Several clinics and district offices have asked us for a reception robot that visitors will actually walk up to: a friendly, roughly human figure on wheels with a touchscreen in its chest. It should drive up to a visitor, turn its head, wave or point, talk, take answers on the screen and read a temperature without touching anyone. It carries nothing. Plan for 30 a year, with parts and labour near €7,000 each and no more than €20,000 of tooling.

It works indoors on hard floors. It has to pass doors with 800 mm clear, be no longer than 800 mm with its arms down, and stay under 1.7 m whatever it raises. Keep it under 60 kg, because two people will carry it up steps. Everything on the screen must lie between 600 and 1,100 mm above the floor, so that wheelchair users reach it. It should cruise at 0.35 m/s or better, turn on the spot, climb 1:12 ramps, cross 5 mm sills and stop before a stair. It must hold on a ramp when the power fails, and staff must still be able to roll it away with a flat battery. Use 24 V; count on 80 W and five hours a charge.

People will lean on it and sit on it. Anything low and flat must take 1,000 N. It may never push a person steadily with more than 130 N, and 15 N at the tip must move an arm aside. A stop button kills all motion but leaves the screen on. Our technicians must be able to change a wheel motor on site with hand tools. In house we cut, bend and weld metal, turn, mill, print plastics, paint and build electronics; outside we have regular suppliers for castings, forgings, extrusions, moulded and formed plastics, composites, rubber, springs and boards.

## Design

**What the brief turns into**

I set the design mass at 48 kg. A rough sum of the pieces leans toward 53.5 kg, or 525 N, so loads on wheels, ramps and brakes use that heavier estimate until a robot is weighed. A 1:12 ramp then asks 525 × 0.083 = 44 N. Five hours at 80 W is 400 Wh. The hard cases are a person sitting on the robot, a visitor forcing an arm, and a ramp with the power off. At 30 a year, €20,000 of tooling won't buy injection moulds for a body a metre high.

**Two driven wheels, four castors, and which of them may move**

Three omni wheels would also turn on the spot, but need a third 2.3 kg gearmotor and its driver, only to gain sideways travel that reception work doesn't use. I take two driven 175 mm wheels, 420 mm apart, with castors ahead and behind.

If all six wheels were rigid, the foot of a ramp would lift the drive wheels. Travelling forward, the front castors touch 135 mm ahead of the axle, so they must rise 135/12 = 11.3 mm. In reverse they swing round and touch 181 mm ahead, which asks 181/12 = 15.1 mm. They ride on sprung, milled aluminium arms with 16 mm of rise. Drive wheels and rear castors stay rigid, so drive torque cannot jack the body up.

**Where the battery goes**

The 5.6 kg battery would fit between the frame's posts, above the drives. That moves it 211 mm forward and the centre of mass by 5.6 × 211/53.5 = 22 mm, out of only about 52 mm behind the axle, and braking would tip the robot forward sooner. So it lies low in a box behind the body, which also gives access without opening the torso.

The lid's raised panel is 310 mm high, so people will sit on it. Five aluminium bearers on edge carry the panel, and two lower ones the sides. One bearer alone under 1,000 N at midspan sees 1,000 × 264/4 = 66 N m, or 104 MPa in a section of 4 × 30.85 mm. The side bearers have room for only 18.85 mm of height, where 4 mm of thickness would bring 66,000/237 = 279 MPa and bend for good. So they are 10 mm thick: 66,000/592 = 111 MPa.

**Wheel drives limited on purpose**

A 60 rpm gearmotor gives 0.55 m/s; the robot cruises at 0.4. The gearmotor could give 8 N m, but two of those push with 183 N. The drivers are set to 5 N m: 2 × 5/0.0875 = 114 N, under the 130 N limit and well over the ramp's 44 N. Down a 1:12 ramp the robot's weight would make that 158 N. So on slopes over 1:50 a tilt sensor on the controller board cuts the drivers' downhill torque to 2.5 N m, but not their braking. Spring-applied brakes hold the same 114 N without power. A knob at the right heel releases both through Bowden cables.

The wheel's middle stands 84 mm outside the gearhead's face, so the gearhead doesn't carry it. A steel axle in two 6202 bearings does, in a turned housing on a milled carrier. Each drive stands on its own dowelled plate under the base plate, and four screws let it out downward.

**Arms that give way**

Each shoulder has a self-locking worm motor, 3.2 N m at 20 rpm, and a 2:1 toothed belt: 6.4 N m and 60°/s. Even if the whole 1.3 kg of moving arm and shaft hung at half the 570 mm reach, it would ask 3.6 N m; the estimate is 1.4. A worm can't be pushed back, so the belt pulley is clamped between friction linings that slip at 5.4 N m. Against the arm's weight as well, that is (5.4 + 1.4)/0.57 = 12 N at the tip. A magnet on the shaft tells the true angle after a slip. The arm carries no wires, so it needs no hard stop.

**A head that only turns**

A stepper and a 5:1 belt give 1.5 N m. As a 2.8 kg hollow ball, the head has 0.07 kg m² of inertia, and reaching 60°/s in 0.2 s asks 0.37 N m. The spindle has a 20 mm bore for the cables of eyes and camera, and a steel post between two lugs limits the turn.

**Skeleton and skin**

A shell that carried the loads itself would need thick walls and accurate joints. Instead a frame of 20 mm steel tube stands on a 6 mm aluminium base plate. Bolted aluminium profile would be lighter, but its 16 rail joints would each need brackets; the mass limit allows steel, and welding suits the cost.

Hand-laid glass fibre would suit the shapes, but costs hours of labour on every shell. Thermoformed ABS needs simple one-sided moulds and is trimmed and painted afterwards. That asks for draft (0.024 mm per mm) and a parting line that lets each half off its mould, so the body parts in a plane 50 mm behind the arms. Between body shells and frame the M5 screws have holes of 8.5 mm, which takes up 1.75 mm of weld error each way.

The arms are rotationally moulded in PA6; one mould serves both sides. Small, intricate pieces are printed in PA12 without tooling. Flat brackets are laser-cut.

**Screen, sensors and wiring**

A bought 14 inch tablet is screen and computer in one, cheaper than a separate panel and PC. Centred 818 mm high and tilted by 8°, its picture runs from 713 to 923 mm.

Four drop sensors look outward and down at 45°. The front ones see the floor 96 mm ahead of the castors' contact. Stopping from 0.4 m/s takes 0.4 × 0.03 = 12 mm while the brakes close, and 0.4²/(2 × 2.13) = 38 mm of braking: 50 mm in all. Eight ultrasonic units watch front and back, and a switched bumper wraps the tail.

The battery stores 25.6 × 20 = 512 Wh. The stop button drops two relays in series that feed all five motors; the tablet has its own branch. Leads from the box pass grommets and climb the rear posts toward a tray behind the belly. All leads of the hatch end in one plug.

**Order of assembly, and getting back in**

Castors and frame go on the base plate first, then shoulder and neck modules, tray and harness. The front shell follows with its sensors, then screen, skirt, box, head and arms. Wheel drives go in from below, and the back cover and its hatch close last. Six screws and the hatch's plug open it again. To change a drive, the cover comes off first so that leads and release cable can be undone; front shell, head and arms stay on.

**Check against the brief**

- Cost and tooling: not costed. Formed shells, printed details, a welded frame and the bought tablet serve the aim. Suppliers' quotes and a count of our hours must be set against €7,000 each and €20,000 of tooling before release.
- Size: met. 694 mm wide, 687 long, 1,392 to the crown and about 1,505 with an arm fully up. The front bumper still to come may add 800 − 687 = 113 mm at most.
- Mass: met as drawn on the estimates, 48 to 53.5 kg against 60; to be weighed. The changes still to come must share the 6.5 kg that are left.
- Screen height: met, 713 to 923 mm.
- Temperature: to be tested. The thermometer looks level at 637 mm, so it reads a hand held out, not a forehead.
- Talking: a 5 W loudspeaker is fitted, but it faces back from the hatch. Whether a visitor in front understands it is to be tested; if not, it must move to the front.
- Speed and turning: met, 0.4 m/s, on the spot. The tail's corners sweep a radius of 479 mm.
- Ramp: to be tested. The castors' rise is enough both ways. At the ramp's foot the skirt's toe, 233 mm ahead of the axle, has 25 − 233/12 = 5.6 mm to spare; a rim at 20 mm would leave 0.6. In reverse the front castors' springs take 244 N there and the rear castors 221, which leaves the tyres 525 − 244 − 221 = 60 N. The slope alone asks 221/12 = 18 N of grip from them going up and 244/12 = 20 N backing down, which leaves little to brake with. So it must not reverse there, up or down; the controller needs a bar on that, which isn't in the model yet, worked by its tilt sensor.
- Sills: to be tested. With about 179 N on a tyre, 5 mm asks 179 × 0.029 = 5.2 N m from standstill against 5, so it needs a run-up.
- Stairs: 50 mm of stopping within 96 by calculation; to be tested.
- Holding on a ramp: met, 114 N against 44, with tyres that need a friction of only 0.15 there and 0.2 at its foot. Rolling with a flat battery: the release allows it; the push that it takes is to be tested.
- Running time: met, 512 Wh against 400.
- Steady push: not yet shown. By calculation it is 114 N on the level. Downhill it is 114 + 525/50 = 125 N at most before the tilt sensor cuts the torque, and 2 × 2.5/0.0875 + 44 = 101 N on a 1:12 ramp. An error of 5% in the drivers' limit would use up the 5 N left below 130, so that limit must be set by a measured push on each robot. The sensor's switching and the force of a first impact are to be tested.
- Arm: met for a push forward or back at the tip, 12 N, if the slip hub is set correctly; missed for a push from the side, where the shoulder has no joint to give. It needs one that yields sideways too, below 15 N at the tip.
- 1,000 N seat: missed. All seven bearers hold, but a person in the middle of the lid puts about 475 N on each rear castor, which is rated for 392. A heel on the lid's rear corner can put (1,000 × 412 + 525 × 52)/347 = 1,266 N on one. With that castor swung outward, its 5 mm steel bridge would see 1,266 × 71 = 90 N m, or 337 MPa, and yield. It needs castors for that load and a stronger bridge, to be worked out together.
- Stop button: provided; to be tested.
- Motor change: possible with hand tools, on a stand that lets the drive down by 180 mm. The stand is still to be designed, and the change to be timed.

Weak spots I accept: an emergency stop may make it nod slightly. The bearings' own lips are their only seals.

Two I don't accept. There is no front bumper, so ahead only ultrasonic sensing and a stalled wheel stop it; a switched one must wrap the toe, clear of the ramp, with more give than the 12 + 41 = 53 mm that stopping from 0.4 m/s takes down a slope of 1:50. Down a 1:12 ramp, where only 114 − 44 = 70 N brake it, the controller holds the robot to 0.15 m/s, and it stops in 4.5 + 8.6 = 13 mm. A sideways push of about 90 N at the shoulder lifts a tyre, so it won't stand a heavy lean; the wheels must move apart under a wider skirt, by a distance still to be worked out and tested.

Open points, not yet in the model that follows:

- No release without them: front bumper, wider stance, sideways arm joint, rear castors with their bridge, bar on reversing at a ramp's foot, stand for changing a drive.

design.py (build123d, millimetres) builds the pieces and their assembly, and ends with product, the parts list, where each made piece names the folder of its shop programs. Its other words: bodies: what moves as one, the first standing still; joins: how the copies of a body hold; joints: a tree, each at 0 in the pose drawn; stops: copies that meet at the end of a range; couples: gears, screws, belts and cables; rolls: how it runs on the floor; springs: their two ends; cables: drawn only; order: each copy with the way it comes from, and how far; show: about six seconds of the product at work; along: threaded on before the wire is fixed; carries: the load of its use; yearly: how many are made in a year; spec: the ratings, loads, sizes and flows of such a product; drives: what moves each axis; tools: tool points with their payload. Part 1 of 5:

FILE: design.py
import functools
import math
from bisect import bisect
from itertools import accumulate

from build123d import *


# ---------------------------------------------------------------- Sizes
# The robot faces -y, its left side is +x, and the neck's axis is x = y = 0.
HEIGHT = 1392
GLUE, SEAM_GAP = 0.15, 0.2  # the bond line on the shells, and the gap between two trimmed rims
EDGE_BREAK = 0.3  # on the cut edges of base plate and bezel

WALL, SEAM_Y, SKIRT_Z, DRAFT = 3, 50, 25, 0.024
# z, half width, front, back, fullness across and in depth, share of the draft that tips the row
BODY = [(-20, 260, -255, 130, 7.5, 12, -1), (20, 260, -255, 130, 7.5, 12, 0), (70, 259, -252, 130, 7.4, 11.5, 0), (130, 253, -240, 130, 7, 10.5, 0),
        (175, 242, -220, 130, 6.3, 9, 0), (215, 222, -184, 130, 5.2, 6.8, 0), (250, 199, -147, 130, 4.3, 5, 0), (282, 186, -131, 130, 3.9, 4.4, 0),
        (325, 191, -138, 130, 3.9, 4.4, 0), (400, 208, -163, 130, 3.9, 4.5, 0), (500, 221, -183, 141, 3.9, 4.6, 0), (620, 231, -196, 157, 3.9, 4.6, 0),
        (750, 237, -201, 164, 3.9, 4.6, 0), (880, 239, -201, 165, 3.9, 4.6, 0), (950, 238, -199, 165, 3.9, 4.6, 0.2), (993, 227, -191, 161, 3.7, 4.3, 0.7),
        (1021, 202, -172, 153, 3.3, 3.7, 1), (1036, 162, -140, 141, 2.8, 3, 1), (1042, 100, -80, 110, 2.3, 2.3, 1), (1045, 40, 0, 76, 2, 2, 1)]
BACK_FULL = (2.8, 2.2)
LAND_Y = 156  # flat land for the hatch
COVER_Z, COVER_GAP = 330, 1  # above this, the back comes off over the rear box
DECK_SLOT_W, DECK_SLOT_Y = 100, (-50, 90)  # the neck passes here, under the collar
SCREEN_CUT, SCREEN_CUT_Z = (310, 238, 8), 819
HATCH_CUT = (170, 226, 10)
HUB_HOLE, SONAR_HOLE, MIC_HOLE, LEAD_HOLE = 36, 16.5, 14.5, 24
SONAR_PITCH = 26  # HC-SR04
SONAR_CAN = (16, 12)
CHEST_SONAR, FOOT_SONAR = (135, -174, 637), (187, -197, 163)  # the middle of the board; all four look level and straight ahead
HEEL_SONAR, REAR_SONAR, SONAR_SUNK, SONAR_SEAT = (212, 163), (110, 163), 13, 24  # x and z; they watch the room beside the box and behind it
RELEASE_AT, RELEASE_KNOB = (-214, 76), (22, 36)
RELEASE_THREAD, RELEASE_STROKE = 12, 16
WINDOW = (24, 17, 3)
MIC_AT, MIC_TIP = (0, -169, 1018), 38
STRIP_T, STRIP_W, STRIP_Z, LAP_PLAY = 10, 8, (52, 895), 0.3
SHOULDER_ARC, SHOULDER_CENTRE = (19, 77), (100, 940)  # the seam over the arm, as seen from this point (x, z)
TAB_X, TAB_Z, TAB_D, SHELL_LUG = 199, (560, 780), 24, (15, 25, 83)  # where the front shell is screwed to the frame
WIDE_HOLE, SHELL_WASHER = 8.5, (5.3, 15, 2)  # M5 between a shell and the welded frame has 1.75 of play each way
RIB_SCREWS = [(0, -238)] + [(side * x, y) for side in (-1, 1) for x, y in ((110, -238), (243, -120), (243, 30))]
HEEL_CORNER, HEEL_SCREW = (166, 78), (195, 90)

# Chassis
PLATE_Z, PLATE_T = 34, 6
FLOOR_Z = PLATE_Z + PLATE_T
TONGUE_HALF = 160
PLATE_EDGE = [(135, -245), (135, -150), (250, -150), (250, 68), (212, 100), (TONGUE_HALF, 100), (TONGUE_HALF, 300), (145, 350), (145, 396)]  # its left half
WHEEL_SLOT, DRIVE_WELL, SCREW_WAY = (49, 180, 8), (-43.5, 51), (229, 9)  # a drive passes down through these; well: y from the axle; way: x and radius
WHEEL_D, WHEEL_W, TRACK, WHEEL_Y = 175, 40, 420, -22
WHEEL_Z = WHEEL_D / 2
GEAR_X, GEAR_SQ, GEAR_L, GEAR_BOLTS, GEAR_PILOT, GEAR_SHAFT, GEAR_KEY = 126, 80, 50, 66.5, 34, 10, 4  # 4GN gearhead
GEAR_OFFSET = 15  # 4GN: shaft and boss lie this far under the middle of the bolt square
CARRIER_L, CARRIER_HALF, CARRIER_ROUND = 42, 42, 8
CARRIER_TAPS = [(5, 0.8, 10, 13), (5, 0.8, 11, 14)]  # bearing unit, gearhead: thread, pitch, its length, the drill's depth
CARRIER_BOLTS, CARRIER_PIN_PITCH, FOOT_TAP = (24, 64), 40, (5, 0.8, 11.5, 14)
DRIVE_PLATE_X, DRIVE_PLATE_HALF, DRIVE_NOTCH = (1, 184), 97, (44, 109, 76)  # the notches, x to x and from y, clear the frame's bolts
DRIVE_SCREW_X, DRIVE_HOLE, DRIVE_PINS = (30, 119), 7, [(30, 48), (165, 48)]
LEVER_X, LEVER_R, LEVER_T, LEVER_W = 18, 56, 4, 12  # the brake's hand lever, and its eye from the motor's axis
CABLE_STOP, CABLE_STOP_Y, SHEATH_D, WIRE_D = 12, 43, 4, 1.2
DOWEL, DOWEL_FIT, DOWEL_SLOT = (5, 16), 0.02, 7  # tight in one piece, sliding in the other, where the second of each pair has a slot of this length
CASTOR_X, CASTOR_Y = (160, 115), (-180, 325)  # front and rear
PIVOT_X, PIVOT_D, BUSH = 16, 10, (12, 10, 18, 1)  # bush: outside, length, flange and its thickness
SWING_W, SWING_T, SWING_PAD, SWING_ROUND, CASTOR_RISE = 42, 20, 64, 8, 16  # the arm of a front castor
FORK, FORK_FLOOR, FORK_PLAY, FORK_SCREW_Y = (70, 26, 52), 25, 0.4, 7.5
SPRING_X, SPRING_SEAT, SPRING_HOLE = 102, (26, 12), 12.5
SPRING_WIRE, SPRING_D, SPRING_COILS, SPRING_FREE, SPRING_L = 2.5, 22, 13, 93, 55  # 4.1 N a mm, 157 N as fitted
GUIDE_STEM, GUIDE_D, GUIDE_HEAD, GUIDE_BORE = 10, 16, (24, 4), (9.5, 43)
REST_X, REST, REST_STUD, REST_SQUEEZE = 76, (30, 20, 2, 25.2), (8, 20), 0.9  # rubber foot, 174 N a mm: diameter, height, plate, tip
CASTOR_H, CASTOR_PLATE, CASTOR_BOLTS, CASTOR_TRAIL, CASTOR_D = 70, 60, 48, 23, 50
CASTOR_WELL, CASTOR_ROOM = 50, 48  # radii that stay free round its axis: in the base plate, and above it
CASTOR_SWAY = 6  # more room outward for a front castor, which its rising arm swings that way
BRIDGE_T, BRIDGE_W, BRIDGE_SCREWS = 5, 64, (73, 40)  # screws: inward from the castor's axis, and apart
DROP_SENSOR, DROP_WINDOW, DROP_TILT, DROP_FRONT, DROP_REAR = (20, 12, 12), 8, 45, (223, -184), (135, 386)
DROP_LENS_H, DROP_SEAT, DROP_PEG, DROP_PEG_X = 19, (15, 21, 14), (4, 2.5), (-9, 5)  # seat: behind and ahead of the lens, width
RIB_ROOM = (472, 332, 10)  # round the wheels
BATTERY, BATTERY_Y, MAT_T = (250, 115, 165), 211, 3
STRAP, ROD_X, ROD_L = (308, 36, 3), 142, 190

# Bearing unit of wheels and shoulders: two 6202 in one bore
BEARING = (15, 35, 11)
UNIT_L, UNIT_D, UNIT_SPIGOT, UNIT_FLANGE_D, UNIT_FLANGE_T, UNIT_PCD, UNIT_LIP = 58, 45, 5, 70, 8, 57, 30
UNIT_SEATS, WHEEL_SEATS, WHEEL_UNIT_L = (4, 44), (4, 23), 37  # the wheels' is shorter, to leave room for the brakes
UNIT_GROOVE = (37, 1.6)  # DIN 472 35 x 1.5
SHAFT_D, COLLAR_D = BEARING[0], 20
TIGHT, FLOATING, SLIDING = 0.01, 0.01, 0.02  # on the diameter: shaft seats k5, housing bores H7, and the seats of hubs
SEAT_R, HUB_SEAT_R, UNIT_BORE_R = (SHAFT_D + TIGHT) / 2, (SHAFT_D - SLIDING) / 2, (BEARING[1] + FLOATING) / 2
SEATS_L, WHEEL_SEATS_L = (seats[1] + BEARING[2] - seats[0] for seats in (UNIT_SEATS, WHEEL_SEATS))
SPACER_NOSE, SPACER_COLLAR = 1, 6
KEY_W, KEY_L, KEY_DEEP, HUB_KEYWAY = 5, 16, 3, 9.8  # DIN 6885 A
KEYSEAT_W = KEY_W - 0.03  # P9: the key is tight in its shaft
WHEEL_UNIT_X = GEAR_X + CARRIER_L - UNIT_SPIGOT
WHEEL_HUB_L, WHEEL_WASHER = 34, (6.6, 22, 2)
WHEEL_END = WHEEL_SEATS_L + WHEEL_HUB_L  # the axle stops short of it, so that its screw clamps the hub
AXLE_L, AXLE_HEAD_D, AXLE_HEAD_Z, AXLE_BORE_L, AXLE_SLOT_L = WHEEL_END - 0.5, 25, (-33, -4), 26, 25
AXLE_KEY_Z, END_TAP = WHEEL_SEATS_L + WHEEL_HUB_L / 2, (6, 1, 13, 17)

# Upright frame
TUBE, TUBE_WALL, POST_X, POST_Y, FRAME_TOP = 20, 2, 138, 85, 965
FOOT, FOOT_BOLT_X = (320, 36, 6), 100
POST_Z = FLOOR_Z + FOOT[2]
RAIL_Z, SIDE_RAIL_Z, RAIL_HOLE_X = (190, 700, FRAME_TOP - TUBE / 2, 360), 480, 105  # skirt, hatch, hatch and neck, cover
STAY_D, STAY_L, SHORT_STAY_L = 12, LAND_Y - WALL - POST_Y - TUBE / 2, 31.8
HATCH_STAY_X, LOW_STAY_X, SCREEN_STAY_Z = 80, 25, (720, 900)
TIE_Z, TIE_ROOM = (220, 420, 640), 4.4
LEAD_Z, PORT_D = 120, 20  # where the battery leads pass; the hole for a grommet
SIGNAL_X, SIGNAL_Z = 134, 152  # where the leads of the box's sensors pass
PORTS = [(0, LEAD_Z), (SIGNAL_X, SIGNAL_Z), (-SIGNAL_X, SIGNAL_Z)]

# Shoulders
SHOULDER_Z, FLANK_X, ARM_X = 932, 238, 296
LIFT, LIFT_RANGE = (146, 0), (-20, 170)  # left and right arm, forward from hanging
CHEEK_X, CHEEK_T, CHEEK_Y, CHEEK_BOLT_Z = POST_X + TUBE / 2, 8, (-132, 43), (815, 925)
SHOULDER_UNIT_X = CHEEK_X + CHEEK_T - UNIT_SPIGOT
SHOULDER_BELT = (5, 9, 70, 24, 48)  # HTD 5M: pitch, width, teeth of belt, motor pulley and shoulder pulley
SHOULDER_BELT_X, PULLEY_W = 129, 14
MOUNT, MOUNT_SLOTS = (86, 72, 3), (66, 42)
WORM_HOLES, WORM_MID = (48, 30), -11
SHAFT_Z = (-49, -35, -17, -9, 76)  # magnet end, thread's end, both faces of the slip flange, hub end
SLIP_D, SLIP_SEAT, SLIP_FLAT, LINING_T, WASHER_T, SPRING_H = 40, 16, 7, 2, 3, 1.3
LINING_BORE = SLIP_SEAT + 0.25
SHAFT_GROOVE, SHAFT_KEY_Z = (14.3, 1.1), 65  # DIN 471 15 x 1
SHAFT_RELIEF, SHAFT_RELIEF_Z = 14.7, (14, 16, 35, 37)  # between the bearing seats
MAGNET, HOLDER_D, HOLDER_L, HOLDER_SUNK, SEAT_PLAY = (6, 3), 10, 10, 5, 0.1
SENSOR_BRIDGE_T, SENSOR_BRIDGE_W, SENSOR_BRIDGE_H, SENSOR_BRIDGE_LEG, SENSOR_BRIDGE_END, SENSOR_BRIDGE_SCREW = 2, 26, 55, 50, 74, 66
ANGLE_SENSOR_HOLES = 16
HUB_X, HUB_L, HUB_D, HUB_FLANGE_D, HUB_FLANGE_T, HUB_PCD, FELT_T = 207, 42, 32, 60, 6, 45, 6
# z from the shoulder's axis, y of the middle, half thickness, half depth
ARM = [(-35, 0, 48.5, 59), (-70, 0, 48.5, 59), (-120, 4, 48, 59), (-175, 7, 44, 56), (-228, 3, 37, 48), (-280, -6, 37.5, 50), (-358, -24, 38.5, 52),
       (-420, -40, 36.5, 49), (-480, -54, 32, 43), (-525, -63, 27.5, 35), (-566, -71, 21, 25)]
ARM_WALL, ARM_ROUND, ARM_VENT = 3, (7, 15), 8
CAP, CAP_ROUND, CAP_WALL = [(-55, 51, 61.5), (-10, 51, 61.5), (46, 46, 53)], 20, 2.5 - GLUE
CAP_PAD_D, CAP_PAD_X = 68, (-50, -33)
CAP_RIB_T, CAP_RIB_PITCH = 2.5, 32

# Neck
PAN, PAN_RANGE = -15, 60
NECK_PLATE, NECK_BELT_Z = (240, 190, 6), 950
NECK_BELT = (3, 9, 106, 16, 80)  # HTD 3M
STEPPER_SQ, STEPPER_L, STEPPER_HOLES, STEPPER_PILOT = 42.3, 60, 31, 22  # NEMA 17
STEPPER_TURN, ROTOR_TURN, STEPPER_SLOT = -45, 135, 4  # cornerwise, so that its screws stand clear of the belt
NECK_BEARING = (30, 47, 9)  # 6906
NECK_Z, NECK_L, NECK_D, NECK_FLANGE_D, NECK_PCD, NECK_TOP_PCD, NECK_LIP = FRAME_TOP + 1, 84, 68, 90, 79, 58, 42
NECK_SEATS, NECK_GROOVE = (3, 71), (49.5, 1.85)  # DIN 472 47 x 1.75
SPINDLE_Z, SPINDLE_BORE, SPINDLE_HEAD_D, SPINDLE_PILOT, SPINDLE_PCD = (-26, 77, 104, 119), 20, 46, 26, 36
SPINDLE_NECK_D, SPINDLE_FLAT, SPINDLE_GROOVE = 34, 14, (28.6, 1.6)  # DIN 471 30 x 1.5
COLLAR_R, COLLAR_Z, COLLAR_WALL, COLLAR_WEB = 135, (1025, 1084), 2.5, 3
COLLAR_GAP = 1.5  # over the deck
POST_R, POST_D, POST_L, POST_TAP, STOP_LUG_T, STOP_ANGLE = 114, 16, 20, (6, 1, 12, 16), 8, PAN_RANGE + 2
HOME_HOLES, HOME_PAD, HOME_LEAD = [(-5.5, 78.5), (5.5, 78.5)], 14, (26, 86)
VANE_R, VANE_W, VANE_T, VANE_ARC, VANE_HOLES = 94, 20, 2, (90, 170), (100, 163)

# Head: formed in halves
HEAD_R, HEAD_Z, HEAD_RIM, HEAD_WALL = 194, 1175, -104, 2.5
FACE_Y, FACE_Z, SURROUND, SURROUND_EDGE = -199, 15, (248, 101, 12), 4
VISOR, VISOR_T, LENS_OVAL = (234, 87, 6), 3, (26, 35)
EYE_X, EYE_Y, EYE_SQ, EYE_T, EYE_DOTS = 69, 5, 60, 8, 6.4
EYE_BOARD, EYE_HOLES, BOARD_T, BOARD_R = (78, 64), (69, 50), 1.6, 3
MASK_T, HOOD_L, CAMERA_SQ, CAMERA_HOLES, CAMERA_Z = 2, 22, 38, 32, -34
KNOB_D, KNOB_ROUND = 57, 9
HEAD_PLATE_R, HEAD_PLATE_T, HEAD_PLATE_Z = 166, 4, NECK_Z + NECK_SEATS[0] + SPINDLE_Z[3] - HEAD_Z
HOOP_W, HOOP_FOOT, HOOP_SCREW_X = 16, (135, 28), 148
LUG, LUG_SCREWS, LUG_INSERTS = (60, 140, 32), (18, 152), (21, 6)

# Screen and stylus
SCREEN_AT, SCREEN_TILT = (0, -222.5, 818), 8
BEZEL, BEZEL_T, BEZEL_SCREWS, DISPLAY = (336, 268, 3), 2, (316, 184), (280, 212)
BEZEL_HOLE = 3.8  # M3, with room for the printed housing's shrinkage; the heads cover it
TABLET, POCKET_DEEP, TABLET_PAD, HOUSING_WALL, LEDGE = (300, 232, 18), 20, (20, 130, 3), 2.5, (24, 10)
STYLUS_D, STYLUS_AT, STYLUS_L, STYLUS_CAP, STYLUS_NIB, CLIP_X = 16, (-156, -16), 356, (19, 38, 25), (15, 25, 6), 71
CLIP_W, CLIP_T, CLIP_JAW, CLIP_BORE, CLIP_MOUTH, CLIP_STEM, CLIP_RIB = 10, 1.5, 2.2, 15.7, 14.2, 34, 9

# Rear box
BOX, BOX_Y, BOX_RIM, LID_TOP, BOX_DRAFT, BOX_ROUND = (352, 276, 24), 272, 222, 298, 1.5, 8
BOX_SCREWS, BOX_WELL = [(-60, 385), (60, 385)], (324, 102, 8)
LID_PANEL, PANEL_H, PANEL_SLOPE = (252, 244, 24), 12, 30
BEARER_T, SIDE_BEARER_T, BEARER_PITCH, BEARERS, BEARER_Z, SIDE_BEARER_X = 4, 10, 50, 5, 276, 138
LID_LEDGE, LEDGE_SLOT = (300, 30, 8), (2, 8)  # slot: its play round a bearer, and its depth
LID_GUIDE = (60, 26, 8, 5)  # width, height over and under the rim, thickness
KEEPER_Z = 204
BUMPER_Z, BUMPER_H, BUMPER_END, BUMPER_X, BUMPER_ROUND = 68, 32, 378, 187, (40, 10)  # its ends wrap the rear corners; radii in plan and of its edges
BUMPER_Y, BUMPER_RAIL, BUMPER_STUDS, BUMPER_STUD, BUMPER_LEAD = 432, (280, 24, 3), 90, (5, 12), (50, 6)
RAIL_D, RAIL_AT, RAIL_Y, RAIL_POST_Y, RAIL_SCREW_X = 12, (183, 307), (136, 400), (168, 376), 150
HINGE_L, HINGE_LEAF, HINGE_T, HINGE_R, HINGE_SCREWS, LID_OPEN = 280, 24, 1.5, 3.5, (125, 16), 105
LATCH_AT, LATCH_D, LATCH_SQ, HOOK_T, HOOK_Z, HOOK_R, LATCH_OPEN = (166, 258), 12, 8, 2, -8.2, 53.6, 116
LATCH_WASHER, HINGE_STRIP = (11.6, 20, 6), (296, 24, 6)
HOOK_PLAY = 0.4  # on the lever's square; paint and zinc take 0.1 of it

# Hatch and electronics tray
HATCH, HATCH_T = (190, 280, 8), 2
STOP_AT, SWITCH_AT, SOCKET_AT, SPEAKER_AT, FAN_AT = (0, 72), (-52, 12), (52, 12), (-42, -62), (42, -62)
SPEAKER_HOLES, FAN_HOLES, SWITCH_CUT = 53, 50, (28.5, 22)
LINK, LINK_AT, LINK_PLUG, LINK_DEEP = (44, 60, 14), (0, 12), (40, 22, 26), 10  # the hatch's connector
TRAY, TRAY_T, TRAY_LIP, TRAY_Z, TRAY_SCREW_Y = (2 * POST_X + TUBE, 320), 2, 16, 540, 140
BOARD, BOARD_AT, BOARD_HOLES, BOARD_LIFT = (230, 110), (0, 92), (110, 100), 10
# Units on the tray: length, width, height, where they stand, and their sockets
WHEEL_DRIVER, WHEEL_DRIVER_AT = (80, 60, 28), [(-62, -112), (62, -112)]
CONVERTER, CONVERTER_AT = (46, 42, 22), (-88, -30)
FUSE_BLOCK, FUSE_BLOCK_AT = (56, 40, 30), (-8, -30)
RELAY, RELAY_AT = (28, 28, 30), [(78, -26), (78, -62)]
AMPLIFIER, AMPLIFIER_AT = (44, 26, 14), (60, 16)
RESISTOR, RESISTOR_AT = (28, 16, 14), (0, -66)
DIODE, DIODE_AT = (28, 20, 14), [(-52, 14), (0, 14)]  # from the charger, and from the motor rail
DRIVER_WAYS = {"rail on": (-26, 18), "signal": (0, 18), "rail": (26, 18), "motor": (0, -18)}
CONVERTER_WAYS = {"in": (-14, -12), "tablet": (-14, 12), "amplifier": (0, 12), "fan": (14, 12)}
FUSE_WAYS = {"battery": (-20, 12), "switch": (-7, 12), "charger": (7, 12), "supply": (20, 12), "converter": (-20, -12), "minus": (0, -12), "rail": (20, -12)}
RELAY_WAYS = {"in": (-7, 7), "coil": (7, 7), "branch": (-7, -7), "out": (7, -7)}
AMPLIFIER_WAYS = {"supply": (-14, 0), "speaker": (0, 0), "tablet": (14, 0)}
TWO_WAYS = {"out": (-7, 0), "in": (7, 0)}
LINK_WAYS = {"switch": (14, 21), "stop": (0, 21), "socket": (-14, 21), "speaker": (10, -21), "fan": (-10, -21)}
TABLET_WAYS = {"supply": (60, -30), "audio": (-80, -30), "controller": (-50, -30), "microphone": (0, 20), "camera": (25, -30)}
SOCKET, SOCKET_DEEP = 9, 6
MAIN_FUSE, EAR, EAR_T, CLINCH_D = (44, 20, 26), 10, 2, 4.2

CLEAR = {2: 2.4, 3: 3.4, 4: 4.5, 5: 5.5, 6: 6.6, 8: 9}  # ISO 273
UP = (Align.CENTER, Align.CENTER, Align.MIN)
DOWN = (Align.CENTER, Align.CENTER, Align.MAX)
CUT = Mode.SUBTRACT


# ---------------------------------------------------------------- Helpers
def sin(degrees):
    return math.sin(math.radians(degrees))


def cos(degrees):
    return math.cos(math.radians(degrees))


def frame(origin, z, x=None):
    return Location(Plane(origin, x_dir=x, z_dir=z))


def grid(wide, high):
    return [(u * wide / 2, v * high / 2) for u in (-1, 1) for v in (-1, 1)]


def both_sides(spots):
    """Spots of the left side, and then their mirror images."""
    return [(side * x, y) for side in (1, -1) for x, y in spots]


def circle_of(pcd, count=4, start=45):
    return [(pcd / 2 * cos(start + 360 * k / count), pcd / 2 * sin(start + 360 * k / count)) for k in range(count)]


def ears(size, at=(0, 0)):
    return [(at[0] + side * (size[0] + EAR) / 2, at[1]) for side in (-1, 1)]


def drill(places, d, depth):
    """Holes that go down from each place, in the piece that is being built."""
    with Locations(*places):
        Cylinder(d / 2, depth, align=DOWN, mode=CUT)


def tap(places, d, pitch, length, depth):
    """Blind tapped holes: the thread, and the tap drill's hole beyond it."""
    drill(places, d, length)
    drill(places, d - pitch, depth)


def ream(places, d, depth):
    """Blind reamed holes, and the drill's hole beyond."""
    drill(places, d, depth)
    drill(places, d - 0.2, depth + 1)


def sockets(places):
    """Sockets that go down from each place; a cut corner keys their plugs."""
    half = SOCKET / 2
    with BuildPart() as pocket:
        with BuildSketch():
            Polygon((-half, -half), (half, -half), (half, half - 2), (half - 2, half), (-half, half), align=None)
        extrude(amount=-SOCKET_DEEP)
    return [(at if isinstance(at, Location) else Pos(*at)) * pocket.part for at in places]


def turned(outline):
    """Half a section (r, z), revolved about z."""
    with BuildPart() as p:
        with BuildSketch(Plane.XZ):
            with BuildLine():
                Polyline(*outline, close=True)
            make_face()
        revolve(axis=Axis.Z)
    return p.part


def ring(bore, outside, length):
    return turned([(bore / 2, 0), (outside / 2, 0), (outside / 2, length), (bore / 2, length)])


def folded(line, thickness, width):
    """A strip bent along its middle line (x, z), with an inside radius of one thickness."""
    with BuildPart() as p:
        with BuildSketch(Plane.XZ):
            with BuildLine() as middle:
                FilletPolyline(*line, radius=1.5 * thickness)
            trace(middle.line, line_width=thickness)
        extrude(amount=width / 2, both=True)
    return p.part


def hat(leg, end, height, t):
    """The middle line of a hat section: leg is half the width inside, height is overall."""
    half = [(leg + t / 2, height - t / 2), (leg + t / 2, t / 2), (end, t / 2)]
    return [(-x, z) for x, z in half[::-1]] + half


def arcs(points):
    for k in range(0, len(points) - 2, 2):
        ThreePointArc(*points[k:k + 3])


def smooth(rows):
    """A curve through the rows that never overshoots them, asked by the length along it; and that length."""
    steps = [math.hypot(b[0] - a[0], max(abs(v - u) for u, v in zip(a[1:4], b[1:4]))) for a, b in zip(rows, rows[1:])]
    rates = [[(v - u) / h for u, v in zip(a, b)] for a, b, h in zip(rows, rows[1:], steps)]
    slopes = [rates[0], *([2 * p * q / (p + q) if p * q > 0 else 0 for p, q in zip(a, b)] for a, b in zip(rates, rates[1:])), rates[-1]]
    run = [0, *accumulate(steps)]

    def row(s):
        k = min(max(bisect(run, s) - 1, 0), len(steps) - 1)
        t, h = (s - run[k]) / steps[k], steps[k]
        return [(1 + 2 * t) * (1 - t) ** 2 * a + t * (1 - t) ** 2 * h * p + t * t * (3 - 2 * t) * b + t * t * (t - 1) * h * q
                for a, b, p, q in zip(rows[k], rows[k + 1], slopes[k], slopes[k + 1])]
    return row, run[-1]


# ---------------------------------------------------------------- Body
def half_section(row, side, count=16, past=12):
    """Points round the front (-1) or back (1) of one row, from just past the seam on one flank to the other."""
    z, half, front, back, p, q, tip = row
    depth, (p, q) = (back - SEAM_Y, BACK_FULL) if side > 0 else (front - SEAM_Y, (p, q))
    fine = [(half + DRAFT * past, -past * side)]
    for k in range(301):
        rise = sin(0.3 * k) ** (2 / q)
        fine.append(((half - DRAFT * abs(depth) * rise) * round(cos(0.3 * k), 12) ** (2 / p), depth * rise))
    run = [0, *accumulate(math.dist(a, b) for a, b in zip(fine, fine[1:]))]
    spots = [(bisect(run, s := run[-1] * k / count) - 1, s) for k in range(count)]
    quarter = [[u + (v - u) * (s - run[i]) / (run[i + 1] - run[i]) for u, v in zip(fine[i], fine[i + 1])] for i, s in spots]
    return [Vector(x, SEAM_Y + y, z - tip * DRAFT * side * y) for x, y in [*quarter, (0, depth), *((-x, y) for x, y in quarter[::-1])]]


def spline(points):
    return Edge.make_spline(points, parameters=list(range(len(points))))


def inside_section(s, side, wall):
    """The section s along the body, a wall's thickness under the skin."""
    row = smooth(BODY)[0]
    points = half_section(row(s), side)
    line = spline(points).geom_adaptor()
    rises = [b - a for a, b in zip(half_section(row(s - 8), side), half_section(row(s + 8), side))]
    return [p - Vector(line.DN(k, 1)).cross(rise).normalized() * wall * side for k, (p, rise) in enumerate(zip(points, rises))]


@functools.cache
def torso(side, wall=0, count=56):
    """The front (-1) or back (1) of the body as a solid; with a wall, the room inside it."""
    row, length = smooth(BODY)
    wires = []
    for k in range(count):
        s = length * k / (count - 1)
        points = inside_section(s, side, wall) if wall else half_section(row(s), side)
        if k in (0, count - 1):
            points = [Vector(p.X, p.Y, row(s)[0] - wall * bool(k) - row(s)[6] * DRAFT * side * (p.Y - SEAM_Y)) for p in points]
        wires.append(Wire([spline(points), Edge.make_line(points[-1], points[0])]))
    return Solid.make_loft(wires)


def along_body(z):
    row, length = smooth(BODY)
    return bisect(range(round(length * 10)), z, key=lambda s: row(s / 10)[0]) / 10


def on_skirt(x, z):
    """A place on the outside of the back skirt; its z points out, and its x lies level."""
    below, here, above = (spline(half_section(smooth(BODY)[0](along_body(z) + step), 1)) for step in (-8, 0, 8))
    share = bisect(range(500), -abs(x), key=lambda k: -(here @ (k / 1000)).X) / 1000
    t = share if x > 0 else 1 - share
    return frame(here @ t, (here % t).cross(above @ t - below @ t), here % t)


def shell_half(side, gap=SEAM_GAP):
    with BuildPart() as p:
        add(torso(side))
        split(bisect_by=Plane.XY.offset(SKIRT_Z))
        split(bisect_by=Plane((0, SEAM_Y + side * gap / 2, 0), z_dir=(0, side, 0)))
    return p.part


def back_room():
    with BuildPart() as p:
        add(torso(1, WALL))
        split(bisect_by=Plane.XZ.offset(WALL - LAND_Y))
    return p.part


def deck_slot():
    with BuildSketch() as s:
        with Locations((0, sum(DECK_SLOT_Y) / 2)):
            RectangleRounded(DECK_SLOT_W, DECK_SLOT_Y[1] - DECK_SLOT_Y[0], 20)
    return s.sketch


CHEST_CANS, FOOT_CANS = ([(side * x + u * SONAR_PITCH / 2, z) for side in (-1, 1) for u in (-1, 1)] for x, _, z in (CHEST_SONAR, FOOT_SONAR))
MIC = frame(MIC_AT, (0, -sin(MIC_TIP), cos(MIC_TIP)), (1, 0, 0))
FRONT_HOLES = [([frame((side * FLANK_X, 0, SHOULDER_Z), (side, 0, 0)) for side in (-1, 1)], HUB_HOLE), ([MIC], MIC_HOLE)]
HATCH_Z = (RAIL_Z[1] + RAIL_Z[2]) / 2
HATCH_SCREWS = grid(2 * HATCH_STAY_X, RAIL_Z[2] - RAIL_Z[1])
BACK_SCREWS = [(x, HATCH_Z + z) for x, z in HATCH_SCREWS] + [(side * LOW_STAY_X, z) for z in RAIL_Z[::-3] for side in (-1, 1)]  # hatch, cover, skirt
TONGUE_NOTCH = (2 * TONGUE_HALF + 4, 2 * (FLOOR_Z + 2), 5)
CANS = [Pos(side * SONAR_PITCH / 2, 0) for side in (-1, 1)]
HEELS, RELEASE = [on_skirt(side * HEEL_SONAR[0], HEEL_SONAR[1]) for side in (1, -1)], on_skirt(*RELEASE_AT)
SKIRT_HOLES = [([at * can for at in HEELS for can in CANS], SONAR_HOLE), ([RELEASE], RELEASE_THREAD + 0.5)]


def screen_opening():
    with BuildSketch() as s:
        with Locations((0, SCREEN_CUT_Z)):
            RectangleRounded(*SCREEN_CUT)
    return s.sketch


def sensor_openings():
    """Seen from the front: the sonar cans and the thermometer's window."""
    with BuildSketch() as s:
        with Locations(*CHEST_CANS):
            Circle(SONAR_HOLE / 2)
        with Locations((0, CHEST_SONAR[2])):
            RectangleRounded(WINDOW[0] + 0.6, WINDOW[1] + 0.6, WINDOW[2] + 0.3)
    return s.sketch


def foot_openings():
    with BuildSketch() as s:
        with Locations(*FOOT_CANS):
            Circle(SONAR_HOLE / 2)
    return s.sketch


def hatch_opening():
    with BuildSketch() as s:
        with Locations((0, HATCH_Z)):
            RectangleRounded(*HATCH_CUT)
    return s.sketch


def low_openings():
    """Seen from the back: the holes for the leads from the box, and the notch over the base plate"""
    with BuildSketch() as s:
        with Locations(*PORTS):
            Circle(LEAD_HOLE / 2)
        RectangleRounded(*TONGUE_NOTCH)
    return s.sketch


def make_front_shell():
    with BuildPart() as p:
        add(shell_half(-1))
        add(torso(-1, WALL), mode=CUT)
        extrude(Plane.XZ.offset(100) * (screen_opening() + sensor_openings() + foot_openings()), amount=200, mode=CUT)
        extrude(Plane.XY.offset(1020) * deck_slot(), amount=40, mode=CUT)
        for places, d in FRONT_HOLES:
            drill([at * Pos(0, 0, 5) for at in places], d, 15)
    return p.part


def back_shell(keep, z):
    with BuildPart() as p:
        add(shell_half(1))
        split(bisect_by=Plane.XZ.offset(-LAND_Y))
        add(back_room(), mode=CUT)
        split(bisect_by=Plane.XY.offset(z), keep=keep)
    return p.part


def from_behind(spots):
    return [frame((x, LAND_Y + 1, z), (0, 1, 0)) for x, z in spots]


def make_back_skirt():
    with BuildPart() as p:
        add(back_shell(Keep.BOTTOM, COVER_Z - COVER_GAP))
        extrude(Plane.XZ.offset(-100) * low_openings(), amount=-100, mode=CUT)
        drill(from_behind(BACK_SCREWS[6:]), WIDE_HOLE, 36)
        for places, d in SKIRT_HOLES:
            drill([at * Pos(0, 0, 1) for at in places], d, 3 * WALL)
    return p.part


def make_back_cover():
    """Six screws and the hatch's plug free it, and open the way to the boards, fuses, belts and the arms' cross screws."""
    with BuildPart() as p:
        add(back_shell(Keep.TOP, COVER_Z))
        extrude(Plane.XZ.offset(-100) * hatch_opening(), amount=-100, mode=CUT)
        extrude(Plane.XY.offset(1020) * deck_slot(), amount=40, mode=CUT)
        drill(from_behind(BACK_SCREWS[:6]), WIDE_HOLE, 36)
    return p.part


TABS = [(TAB_X, z) for z in TAB_Z]
FLANK = [((FLANK_X + 50, STRIP_Z[0] + (STRIP_Z[1] - STRIP_Z[0]) * (k / 80) ** 1.4), 0) for k in range(81)]  # closer together at foot and waist
SHOULDER_TURNS = [SHOULDER_ARC[0] + (SHOULDER_ARC[1] - SHOULDER_ARC[0]) * k / 16 for k in range(17)]
SHOULDER_TOP = [((SHOULDER_CENTRE[0] + FLANK_X * cos(turn), SHOULDER_CENTRE[1] + FLANK_X * sin(turn)), turn) for turn in SHOULDER_TURNS]


def wall_strip(side, offset, stations, gap, width, tabs=()):
    """A flat strip that follows the inside of the front (-1) or back (1) shell, so far from the seam; each station looks at the wall from outside."""
    wall = [torso(side, WALL).find_intersection_points(Axis((x, SEAM_Y + side * offset, z), (-cos(turn), 0, -sin(turn))))[0] for (x, z), turn in stations]
    outer, inner = ([Vector(at.X, at.Z) - Vector(out.X, out.Z) * depth for at, out in wall] for depth in (gap, width))
    with BuildPart() as p:
        with BuildSketch():
            with BuildLine():
                arcs(outer)
                arcs(inner[::2])
                Line(outer[0], inner[0])
                Line(outer[-1], inner[-1])
            make_face()
            for x, z in tabs:
                with Locations((x, z)):
                    Circle(TAB_D / 2)
                    Rectangle(min(outer, key=lambda at: abs(at.Y - z)).X - width / 2 - x, TAB_D, align=(Align.MIN, Align.CENTER))
        extrude(amount=STRIP_T, dir=(0, 0, 1))
    return p.part


def make_seam_strip():
    """Bonded into the front shell, flush with its rim"""
    return wall_strip(-1, STRIP_T, FLANK, GLUE, STRIP_W, TABS)


def make_lap_strip():
    """Cemented onto the seam strip. Skirt and cover slide over it, and its tabs are screwed to the frame"""
    with BuildPart() as p:
        add(wall_strip(1, STRIP_T, FLANK, LAP_PLAY, STRIP_W - 1, TABS))
        drill([(*at, STRIP_T) for at in TABS], 6, STRIP_T)
    return p.part


def make_shoulder_strip():
    """Bonded half into the front shell; the cover slides over the other half"""
    return wall_strip(-1, STRIP_T / 2, SHOULDER_TOP, GLUE, STRIP_W + 4)


def foot_outline(side, count=96):
    """The room inside the front (-1) or back (1) of the foot, at the top of the ribs."""
    line = spline(inside_section(along_body(FLOOR_Z + STRIP_T), side, WALL + GLUE))
    edge = [tuple(line @ (k / count))[:2] for k in range(count + 1)]
    with BuildSketch() as s:
        with BuildLine():
            arcs(edge)
            Line(edge[0], edge[-1])
        make_face()
    return s.sketch


# A drop sensor at each corner looks down and outward from under the rim. The front ones see the floor 96 ahead of the castors' contact and 63 outside it,
# the rear ones 84 behind and 82 outside, so that an edge which is met at any angle is seen before a wheel gets there
DROP_SEATS = ([Pos(side * DROP_FRONT[0], DROP_FRONT[1], FLOOR_Z + STRIP_T) * Rot(0, 0, -90) for side in (1, -1)]
              + [Pos(side * DROP_REAR[0], DROP_REAR[1], FLOOR_Z + WALL) * Rot(0, 0, 90 - 90 * side) for side in (1, -1)])
DROP_LENS, DROP_SLOPE = Pos(0, 0, DROP_LENS_H) * Rot(0, -DROP_TILT, 0), math.tan(math.radians(DROP_TILT))
DROPS = [at * DROP_LENS for at in DROP_SEATS]
DROP_PEGS = [tuple((at * Pos(x, 0)).position)[:2] for at in DROP_SEATS for x in DROP_PEG_X]


def drop_windows(seats, thickness):
    """Seen from above: the slots by which the beams pass what the seats stand on"""
    with BuildSketch() as s:
        with Locations(*[at * Pos((DROP_LENS_H + thickness / 2) * DROP_SLOPE, 0, -at.position.Z) for at in seats]):
            SlotOverall(round(DROP_WINDOW / cos(DROP_TILT) + thickness * DROP_SLOPE), DROP_WINDOW)
    return s.sketch


def make_drop_sensor_seat():
    """Two pegs aim it"""
    behind, ahead, wide = DROP_SEAT
    low, high = (DROP_LENS_H + way * behind * DROP_SLOPE for way in (-1, 1))
    with BuildPart() as p:
        with BuildSketch(Plane.XZ):
            Polygon((-behind, 0), (ahead, 0), (ahead, high), (behind, high), (-behind, low), align=None)
        extrude(amount=wide / 2, both=True)
        with Locations(*[(x, 0, 0) for x in DROP_PEG_X]):
            Cylinder(DROP_PEG[0] / 2 - GLUE, DROP_PEG[1], align=DOWN)
        drill([DROP_LENS], DROP_WINDOW, 2 * DROP_LENS_H)
        drill([DROP_LENS * Pos(*at) for at in ears(DROP_SENSOR)], 2.3, 8.5)
    return p.part


def screw_ways():
    """The axles' end screws pass here when a drive is taken out"""
    with BuildSketch() as s:
        with Locations(*[(side * SCREW_WAY[0], WHEEL_Y) for side in (-1, 1)]):
            Circle(SCREW_WAY[1])
    return s.sketch


def front_wells():
    """A front castor swivels all round in these at any rise of its arm"""
    with BuildSketch() as s:
        with Locations(*both_sides([(CASTOR_X[0] + CASTOR_SWAY / 2, CASTOR_Y[0])])):
            Circle(CASTOR_WELL + CASTOR_SWAY / 2)
    return s.sketch


def make_foot_rib():
    """Bonded into toe and flanks of the front shell, and screwed to the base plate all round: it keeps the flanks off the wheels"""
    with BuildPart() as p:
        with BuildSketch():
            add(foot_outline(-1))
            split(bisect_by=Plane.XZ.offset(SEAM_GAP - SEAM_Y))
            RectangleRounded(2 * (CASTOR_X[0] + CASTOR_ROOM), 2 * (CASTOR_ROOM - CASTOR_Y[0]), CASTOR_ROOM, mode=CUT)
            RectangleRounded(*RIB_ROOM, mode=CUT)
            add(front_wells(), mode=CUT)
            add(screw_ways(), mode=CUT)
            add(drop_windows(DROP_SEATS[:2], STRIP_T), mode=CUT)
        extrude(amount=STRIP_T, dir=(0, 0, 1))
        for spots, d in ((RIB_SCREWS, 5), (DROP_PEGS[:4], DROP_PEG[0])):
            drill([(*at, STRIP_T) for at in spots], d, STRIP_T)
    return p.part


def make_heel_rib():
    """Bonded into a corner of the back skirt, and screwed to the base plate; turned over, it serves the other side"""
    with BuildPart() as p:
        with BuildSketch():
            add(foot_outline(1))
            with Locations(HEEL_CORNER):
                Rectangle(70, 70, align=Align.MIN, mode=Mode.INTERSECT)
        extrude(amount=STRIP_T, dir=(0, 0, 1))
        drill([(*HEEL_SCREW, STRIP_T)], 5, STRIP_T)
    return p.part


def make_chest_sensor_holder():
    x, y, z = CHEST_SONAR
    with BuildPart() as p:
        with BuildSketch(Plane.XZ.offset(-y)):
            with Locations((0, z)):
                RectangleRounded(2 * x + 50, 28, 3)
                RectangleRounded(WINDOW[0] + 0.4, WINDOW[1] + 0.4, WINDOW[2], mode=CUT)
                with GridLocations(x - 6, 0, 2, 1):
                    RectangleRounded(86, 22, 3, mode=CUT)
            with Locations(*CHEST_CANS):
                Circle(SONAR_HOLE / 2, mode=CUT)
        extrude(amount=40)
        add(Pos(0, GLUE, 0) * torso(-1, WALL), mode=Mode.INTERSECT)
    return p.part


@functools.cache
def make_left_sonar_holder():
    x, y, z = FOOT_SONAR
    with BuildPart() as p:
        with BuildSketch(Plane.XZ.offset(-y)):
            with Locations((x, z)):
                SlotCenterToCenter(SONAR_PITCH, SONAR_SEAT)
            with Locations(*FOOT_CANS[2:]):
                Circle(SONAR_HOLE / 2, mode=CUT)
        extrude(amount=40)
        add(Pos(0, GLUE, 0) * torso(-1, WALL), mode=Mode.INTERSECT)
    return p.part


def make_right_sonar_holder():
    with BuildPart() as p:
        add(make_left_sonar_holder())
        mirror(about=Plane.YZ, mode=Mode.REPLACE)
    return p.part


def make_rear_sonar_holder(length=SONAR_SUNK - WALL - GLUE):
    with BuildPart() as p:
        with BuildSketch():
            SlotCenterToCenter(SONAR_PITCH, SONAR_SEAT)
            with Locations(*CANS):
                Circle(SONAR_HOLE / 2, mode=CUT)
        extrude(amount=length)
    return p.part


@functools.cache
def make_left_heel_holder():
    with BuildPart() as p:
        add(HEELS[0] * Pos(0, 0, -SONAR_SUNK) * make_rear_sonar_holder(SONAR_SUNK))
        add(Pos(0, -GLUE, 0) * torso(1, WALL), mode=Mode.INTERSECT)
    return p.part


def make_right_heel_holder():
    with BuildPart() as p:
        add(make_left_heel_holder())
        mirror(about=Plane.YZ, mode=Mode.REPLACE)
    return p.part


# ---------------------------------------------------------------- Chassis
# Drive wheels and rear castors are rigid, so drive torque cannot jack the body up; only the front castors are sprung, and they take up ramps and sills of 6.
# Of its 525 N the tyres carry 358, the rear castors 99 and the front ones 68. Sideways a tyre lifts at 85 N m, a push of 90 N at the shoulder.
# The brakes' 114 N ask a friction of 0.3 and nod it by under 1 degree; a 1:12 ramp, which it takes forward, asks 0.15, and 0.2 at its foot.
CASTORS = [(side * x, y) for x, y in zip(CASTOR_X, CASTOR_Y) for side in (-1, 1)]
FOOT_BOLTS = grid(2 * FOOT_BOLT_X, 2 * POST_Y)
BRIDGE_HOLES = grid(2 * (CASTOR_X[1] - BRIDGE_SCREWS[0]), BRIDGE_SCREWS[1])
BRIDGE_FEET = [(u, CASTOR_Y[1] + v) for u, v in BRIDGE_HOLES]
BRIDGE_H = CASTOR_H + BRIDGE_T - FLOOR_Z
BRIDGE_LINE = hat(CASTOR_X[1] - CASTOR_ROOM - BRIDGE_T, CASTOR_X[1] + BRIDGE_W / 2, BRIDGE_H, BRIDGE_T)
RODS = [(side * ROD_X, BATTERY_Y) for side in (-1, 1)]
HEEL_SCREWS = both_sides([HEEL_SCREW])

# Holes of the left drive plate
CARRIER_X = GEAR_X + CARRIER_L / 2
CARRIER_FEET, CARRIER_PINS = [(CARRIER_X + u, WHEEL_Y + v) for u, v in grid(*CARRIER_BOLTS)], [(CARRIER_X, WHEEL_Y + side * CARRIER_PIN_PITCH / 2) for side in (-1, 1)]
DRIVE_SCREWS, CABLE_STOP_AT = [(x, side * POST_Y) for x in DRIVE_SCREW_X for side in (-1, 1)], (LEVER_X, WHEEL_Y + CABLE_STOP_Y)

# Holes for the front castors' arms
PIVOT_Z, FORK_GAP = CASTOR_H + SWING_T / 2, SWING_W + 2 * BUSH[3] + FORK_PLAY
FORK_SCREWS, FORK_DOWELS = grid((FORK[0] + FORK_GAP) / 2, 2 * FORK_SCREW_Y), [(side * (FORK[0] + FORK_GAP) / 4, 0) for side in (-1, 1)]
FORK_FEET, FORK_PINS = (both_sides([(PIVOT_X + v, CASTOR_Y[0] + u) for u, v in spots]) for spots in (FORK_SCREWS, FORK_DOWELS))
GUIDES, RESTS = (both_sides([(x, CASTOR_Y[0])]) for x in (SPRING_X, REST_X))
BASE_PINS = FORK_PINS + both_sides(DRIVE_PINS)


def dowel_slots(pins):
    """The first dowel of each pair sets the place. The second sets the angle, in a slot that points at the first and so leaves their distance free."""
    with BuildSketch() as s:
        for (x, y), (u, v) in zip(pins[::2], pins[1::2]):
            with Locations((u, v)):
                SlotOverall(DOWEL_SLOT, DOWEL[0] + DOWEL_FIT, rotation=math.degrees(math.atan2(v - y, u - x)))
    return s.sketch


def make_base_plate():
    """The frame and the two drive plates bridge the well in which the drives stand."""
    with BuildPart() as p:
        with BuildSketch() as s:
            Polygon(*PLATE_EDGE, *[(-x, y) for x, y in PLATE_EDGE[::-1]], align=None)
            fillet(s.vertices(), 10)
            add(front_wells(), mode=CUT)
            with Locations(*CASTORS[2:]):
                Circle(CASTOR_WELL, mode=CUT)
            with Locations(*[(side * (CASTOR_X[1] + CASTOR_WELL), CASTOR_Y[1]) for side in (-1, 1)]):
                Rectangle(2 * CASTOR_WELL, 2 * CASTOR_WELL, mode=CUT)
            with Locations(*[(side * TRACK / 2, WHEEL_Y) for side in (-1, 1)]):
                RectangleRounded(*WHEEL_SLOT, mode=CUT)
            with Locations((0, WHEEL_Y + sum(DRIVE_WELL) / 2)):
                Rectangle(TRACK, DRIVE_WELL[1] - DRIVE_WELL[0], mode=CUT)
            add(screw_ways(), mode=CUT)
            add(dowel_slots(BASE_PINS), mode=CUT)
        extrude(amount=PLATE_T)
        for spots, d in ((FOOT_BOLTS, CLEAR[8]), (both_sides(DRIVE_SCREWS), CLEAR[8]), (FORK_FEET, CLEAR[5]), (RIB_SCREWS + HEEL_SCREWS, CLEAR[4]),
                         (BASE_PINS[::2], DOWEL[0] + DOWEL_FIT), (BRIDGE_FEET + BOX_SCREWS + GUIDES, 5), (RODS, 6)):
            drill([(*at, PLATE_T) for at in spots], d, PLATE_T)
    return p.part

def make_rear_castor_bridge():
    """Its crown is screwed down on the base plate, and a castor is bolted fast under each of its wings."""
    with BuildPart() as p:
        add(folded(BRIDGE_LINE, BRIDGE_T, BRIDGE_W))
        drill([(side * CASTOR_X[1] + u, v, BRIDGE_T) for side in (-1, 1) for u, v in grid(CASTOR_BOLTS, CASTOR_BOLTS)], CLEAR[6], BRIDGE_T)
        drill([(*at, BRIDGE_H) for at in BRIDGE_HOLES], CLEAR[5], BRIDGE_T)
    return p.part


def make_battery_strap():
    """Two nuts draw it down on the battery, whatever its height; it carries the main fuse."""
    with BuildPart() as p:
        with BuildSketch():
            RectangleRounded(*STRAP[:2], 5)
            with GridLocations(2 * ROD_X, 0, 2, 1):
                Circle(CLEAR[6] / 2, mode=CUT)
        extrude(amount=STRAP[2])
        drill([(*at, STRAP[2]) for at in ears(MAIN_FUSE)], 3, STRAP[2])
    return p.part


def make_battery_mat():
    with BuildPart() as p:
        with BuildSketch():
            RectangleRounded(BATTERY[0], BATTERY[1], 5)
        extrude(amount=MAT_T)
    return p.part


def make_drive_plate():
    """It carries one whole drive, and bears up against the base plate; turned over, it serves the right side. Two dowels set it square."""
    (inner, outer), (start, end, floor) = DRIVE_PLATE_X, DRIVE_NOTCH
    with BuildPart() as p:
        with BuildSketch() as s:
            with Locations(((inner + outer) / 2, 0)):
                Rectangle(outer - inner, 2 * DRIVE_PLATE_HALF)
            with Locations(*[((start + end) / 2, side * DRIVE_PLATE_HALF) for side in (-1, 1)]):
                Rectangle(end - start, 2 * (DRIVE_PLATE_HALF - floor), mode=CUT)
            fillet(s.vertices(), 5)
            add(dowel_slots(CARRIER_PINS), mode=CUT)
        extrude(amount=PLATE_T)
        for spots, d in ((DRIVE_SCREWS, DRIVE_HOLE), (CARRIER_FEET + [CABLE_STOP_AT], CLEAR[5]), (CARRIER_PINS[::2], DOWEL[0] + DOWEL_FIT), (DRIVE_PINS, DOWEL[0] - DOWEL_FIT)):
            drill([(*at, PLATE_T) for at in spots], d, PLATE_T)
    return p.part


# The carrier is drawn about the axle: x points back, y up, z outward
CARRIER_Y = (PLATE_Z - WHEEL_Z, CARRIER_HALF + GEAR_OFFSET)
GEAR_SCREWS = [(u, v + GEAR_OFFSET) for u, v in grid(GEAR_BOLTS, GEAR_BOLTS)]
CARRIER_SCREWS, CARRIER_DOWELS = ([frame((y - WHEEL_Y, CARRIER_Y[0], x - GEAR_X), (0, -1, 0)) for x, y in spots] for spots in (CARRIER_FEET, CARRIER_PINS))


def carrier_outline():
    with BuildSketch() as s:
        with Locations((0, sum(CARRIER_Y) / 2)):
            Rectangle(2 * CARRIER_HALF, CARRIER_Y[1] - CARRIER_Y[0])
        fillet(s.vertices().group_by(Axis.Y)[-1], CARRIER_ROUND)
    return s.sketch


def make_wheel_carrier():
    """It stands fast on the drive plate. The gearhead's pilot enters one face and the bearing unit's spigot the other, in one line."""
    with BuildPart() as p:
        extrude(carrier_outline(), amount=CARRIER_L, dir=(0, 0, 1))
        seat, pilot, floor = UNIT_D / 2, GEAR_PILOT / 2, CARRIER_L - UNIT_SPIGOT - 1
        add(turned([(0, 0), (pilot + 0.5, 0), (pilot, 0.5), (pilot, floor), (seat, floor), (seat, CARRIER_L - 0.5), (seat + 0.5, CARRIER_L), (0, CARRIER_L)]), mode=CUT)
        tap([(*at, CARRIER_L) for at in circle_of(UNIT_PCD)], *CARRIER_TAPS[0])
        tap([frame((*at, 0), (0, 0, -1)) for at in GEAR_SCREWS], *CARRIER_TAPS[1])
        tap(CARRIER_SCREWS, *FOOT_TAP)
        ream(CARRIER_DOWELS, DOWEL[0] - DOWEL_FIT, DOWEL[1] - PLATE_T)
    return p.part


WIRE_H = WHEEL_Z + GEAR_OFFSET + LEVER_R - PLATE_Z
CABLE_STOP_L, SHEATH_SEAT, SHEATH_HOLE, WIRE_HOLE = WIRE_H + 7.5, frame((0, CABLE_STOP / 2, WIRE_H), (0, 1, 0)), (SHEATH_D + 0.2, 7), 2.5


def make_cable_stop():
    """The release cable's sheath seats in it, and the wire runs on to a screw nipple at the brake's lever."""
    with BuildPart() as p:
        Box(CABLE_STOP, CABLE_STOP, CABLE_STOP_L, align=UP)
        seat, deep, wire = SHEATH_HOLE[0] / 2, SHEATH_HOLE[1], WIRE_HOLE / 2
        with Locations(SHEATH_SEAT):
            add(turned([(0, 0), (seat, 0), (seat, -deep), (wire, -deep - 0.5), (wire, -CABLE_STOP), (0, -CABLE_STOP)]), mode=CUT)
        tap([frame((0, 0, 0), (0, 0, -1))], *FOOT_TAP)
    return p.part


# The castor's arm is drawn about its pivot: x points outward, z up
SWING_L, SPRING_REACH, REST_REACH = (x - PIVOT_X for x in (CASTOR_X[0], SPRING_X, REST_X))
SWING_BOLTS = [(SWING_L + u, v) for u, v in grid(CASTOR_BOLTS, CASTOR_BOLTS)]
SPRING_Z, BUMP = CASTOR_H + SWING_T - SPRING_SEAT[1], math.degrees(math.asin(CASTOR_RISE / SWING_L))
BUMP_GAP = round((SPRING_REACH + GUIDE_D / 2) * math.tan(math.radians(BUMP)), 1)  # then the spring's seat meets the guide's shoulder


def swing_outline():
    pad, neck = SWING_PAD / 2, SWING_W / 2
    half = [(-SWING_T / 2, -neck), (SWING_L - 2 * pad + neck, -neck), (SWING_L - pad, -pad), (SWING_L + pad, -pad)]
    with BuildSketch() as s:
        Polygon(*half, *[(x, -y) for x, y in half[::-1]], align=None)
        fillet([corner for corner in s.vertices() if corner.X > 0], SWING_ROUND)
    return s.sketch


def make_castor_arm():
    """Its spring holds it down on a rubber rest, which is screwed out until the castor just touches a level floor, then a third of a turn back, and locked.
    The castor then carries 34 N. That grows to 102 N in the first 2 of rise, as the rubber lets go, and to 123 N at the stop. The foot of a 1:12 ramp asks 11.3, and 15.1 in reverse."""
    bush, side = BUSH[0] / 2, SWING_W / 2
    with BuildPart() as p:
        extrude(swing_outline(), amount=SWING_T / 2, both=True)
        with Locations(Rot(90, 0, 0)):
            add(turned([(0, -side), (bush + 0.5, -side), (bush, 0.5 - side), (bush, side - 0.5), (bush + 0.5, side), (0, side)]), mode=CUT)
        drill([(SPRING_REACH, 0, SWING_T / 2)], *SPRING_SEAT)
        for spots, d in (([(SPRING_REACH, 0)], SPRING_HOLE), ([(REST_REACH, 0)], REST_STUD[0]), (SWING_BOLTS, 6)):
            drill([(*at, SWING_T / 2) for at in spots], d, SWING_T)
    return p.part


def make_pivot_fork():
    """Both cheeks are reamed in one line for the shoulder screw; two dowels set it square to the base plate."""
    gap, top = FORK_GAP / 2, FORK[2]
    with BuildPart() as p:
        Box(*FORK, align=UP)
        with BuildSketch(Plane.XZ):
            Polygon((-gap, FORK_FLOOR), (gap, FORK_FLOOR), (gap, top - 1), (gap + 1, top), (-gap - 1, top), (-gap, top - 1), align=None)
        extrude(amount=FORK[1], both=True, mode=CUT)
        drill([frame((FORK[0] / 2, 0, PIVOT_Z - FLOOR_Z), (1, 0, 0))], PIVOT_D, FORK[0])
        tap([frame((*at, 0), (0, 0, -1)) for at in FORK_SCREWS], *FOOT_TAP)
        ream([frame((*at, 0), (0, 0, -1)) for at in FORK_DOWELS], DOWEL[0] - DOWEL_FIT, DOWEL[1] - PLATE_T)
    return p.part


def make_castor_spring():
    return ring(SPRING_D - 2 * SPRING_WIRE, SPRING_D, SPRING_L)


GUIDE_Z = list(accumulate((SPRING_Z + BUMP_GAP - FLOOR_Z, SPRING_L - BUMP_GAP, GUIDE_HEAD[1])))  # shoulder, spring seat, top
GUIDE_OUT = [(GUIDE_STEM / 2 - 0.5, 0), (GUIDE_STEM / 2, 0.5), (GUIDE_STEM / 2, GUIDE_Z[0]), (GUIDE_D / 2 - 0.3, GUIDE_Z[0]), (GUIDE_D / 2, GUIDE_Z[0] + 0.3),
             (GUIDE_D / 2, GUIDE_Z[1]), (GUIDE_HEAD[0] / 2, GUIDE_Z[1]), (GUIDE_HEAD[0] / 2, GUIDE_Z[2])]


def make_spring_guide():
    """Its head seats the spring, and its shoulder ends the castor's rise."""
    with BuildPart() as p:
        add(turned([(CLEAR[5] / 2, 0), *GUIDE_OUT, (CLEAR[5] / 2, GUIDE_Z[2])]))
        drill([(0, 0, GUIDE_Z[2])], *GUIDE_BORE)
    return p.part


def housing_outline(d, flange_d, length):
    """Spigot, flange and barrel; the spigot is 0.05 under its nominal size."""
    r, flange, top = d / 2 - 0.025, flange_d / 2, UNIT_SPIGOT + UNIT_FLANGE_T
    return [(r - 0.5, 0), (r, 0.5), (r, UNIT_SPIGOT), (flange - 0.5, UNIT_SPIGOT), (flange, UNIT_SPIGOT + 0.5), (flange, top - 0.5), (flange - 0.5, top),
            (r, top), (r, length - 1), (r - 1, length)]


def unit_bore(length, seats):
    lip = seats[1] + BEARING[2]
    return [(UNIT_BORE_R + 0.8, 0), (UNIT_BORE_R, 0.8), (UNIT_BORE_R, lip), (UNIT_LIP / 2, lip), (UNIT_LIP / 2, length)]


def make_bearing_housing(length=UNIT_L, seats=UNIT_SEATS):
    """The outer rings slide in: the lip holds one of them outward, and a circlip the other inward."""
    with BuildPart() as p:
        add(turned(housing_outline(UNIT_D, UNIT_FLANGE_D, length) + unit_bore(length, seats)[::-1]))
        drill([(0, 0, seats[0])], *UNIT_GROOVE)
        drill([(*at, UNIT_SPIGOT + UNIT_FLANGE_T) for at in circle_of(UNIT_PCD)], CLEAR[5], UNIT_FLANGE_T)
    return p.part


def make_wheel_housing():
    return make_bearing_housing(WHEEL_UNIT_L, WHEEL_SEATS)


def spacer_outline(bearing, seats, d):
    """A sleeve between two inner rings, from the end where the shaft enters. Its collar centres it in the housing until the shaft is in."""
    bore, collar, length, back = bearing[0] / 2 + 0.1, bearing[1] / 2 - 0.3, seats[1] - seats[0] - bearing[2], SPACER_NOSE + SPACER_COLLAR
    return [(bore, 0.5), (bore + 0.5, 0), (d / 2, 0), (d / 2, SPACER_NOSE), (collar, SPACER_NOSE), (collar, back), (d / 2, back), (d / 2, length), (bore, length)]


SHAFT_SPACER, AXLE_SPACER = (spacer_outline(BEARING, seats, COLLAR_D) for seats in (UNIT_SEATS, WHEEL_SEATS))


def make_shaft_spacer():
    return turned(SHAFT_SPACER)


def make_axle_spacer():
    return turned(AXLE_SPACER)


def keyseat(z):
    """The seat of a parallel key, on the +x side of a shaft."""
    with BuildPart() as p:
        with BuildSketch(Plane((SHAFT_D / 2 - KEY_DEEP, 0, z), x_dir=(0, 0, 1), z_dir=(1, 0, 0))):
            SlotOverall(KEY_L, KEYSEAT_W)
        extrude(amount=KEY_W)
    return p.part
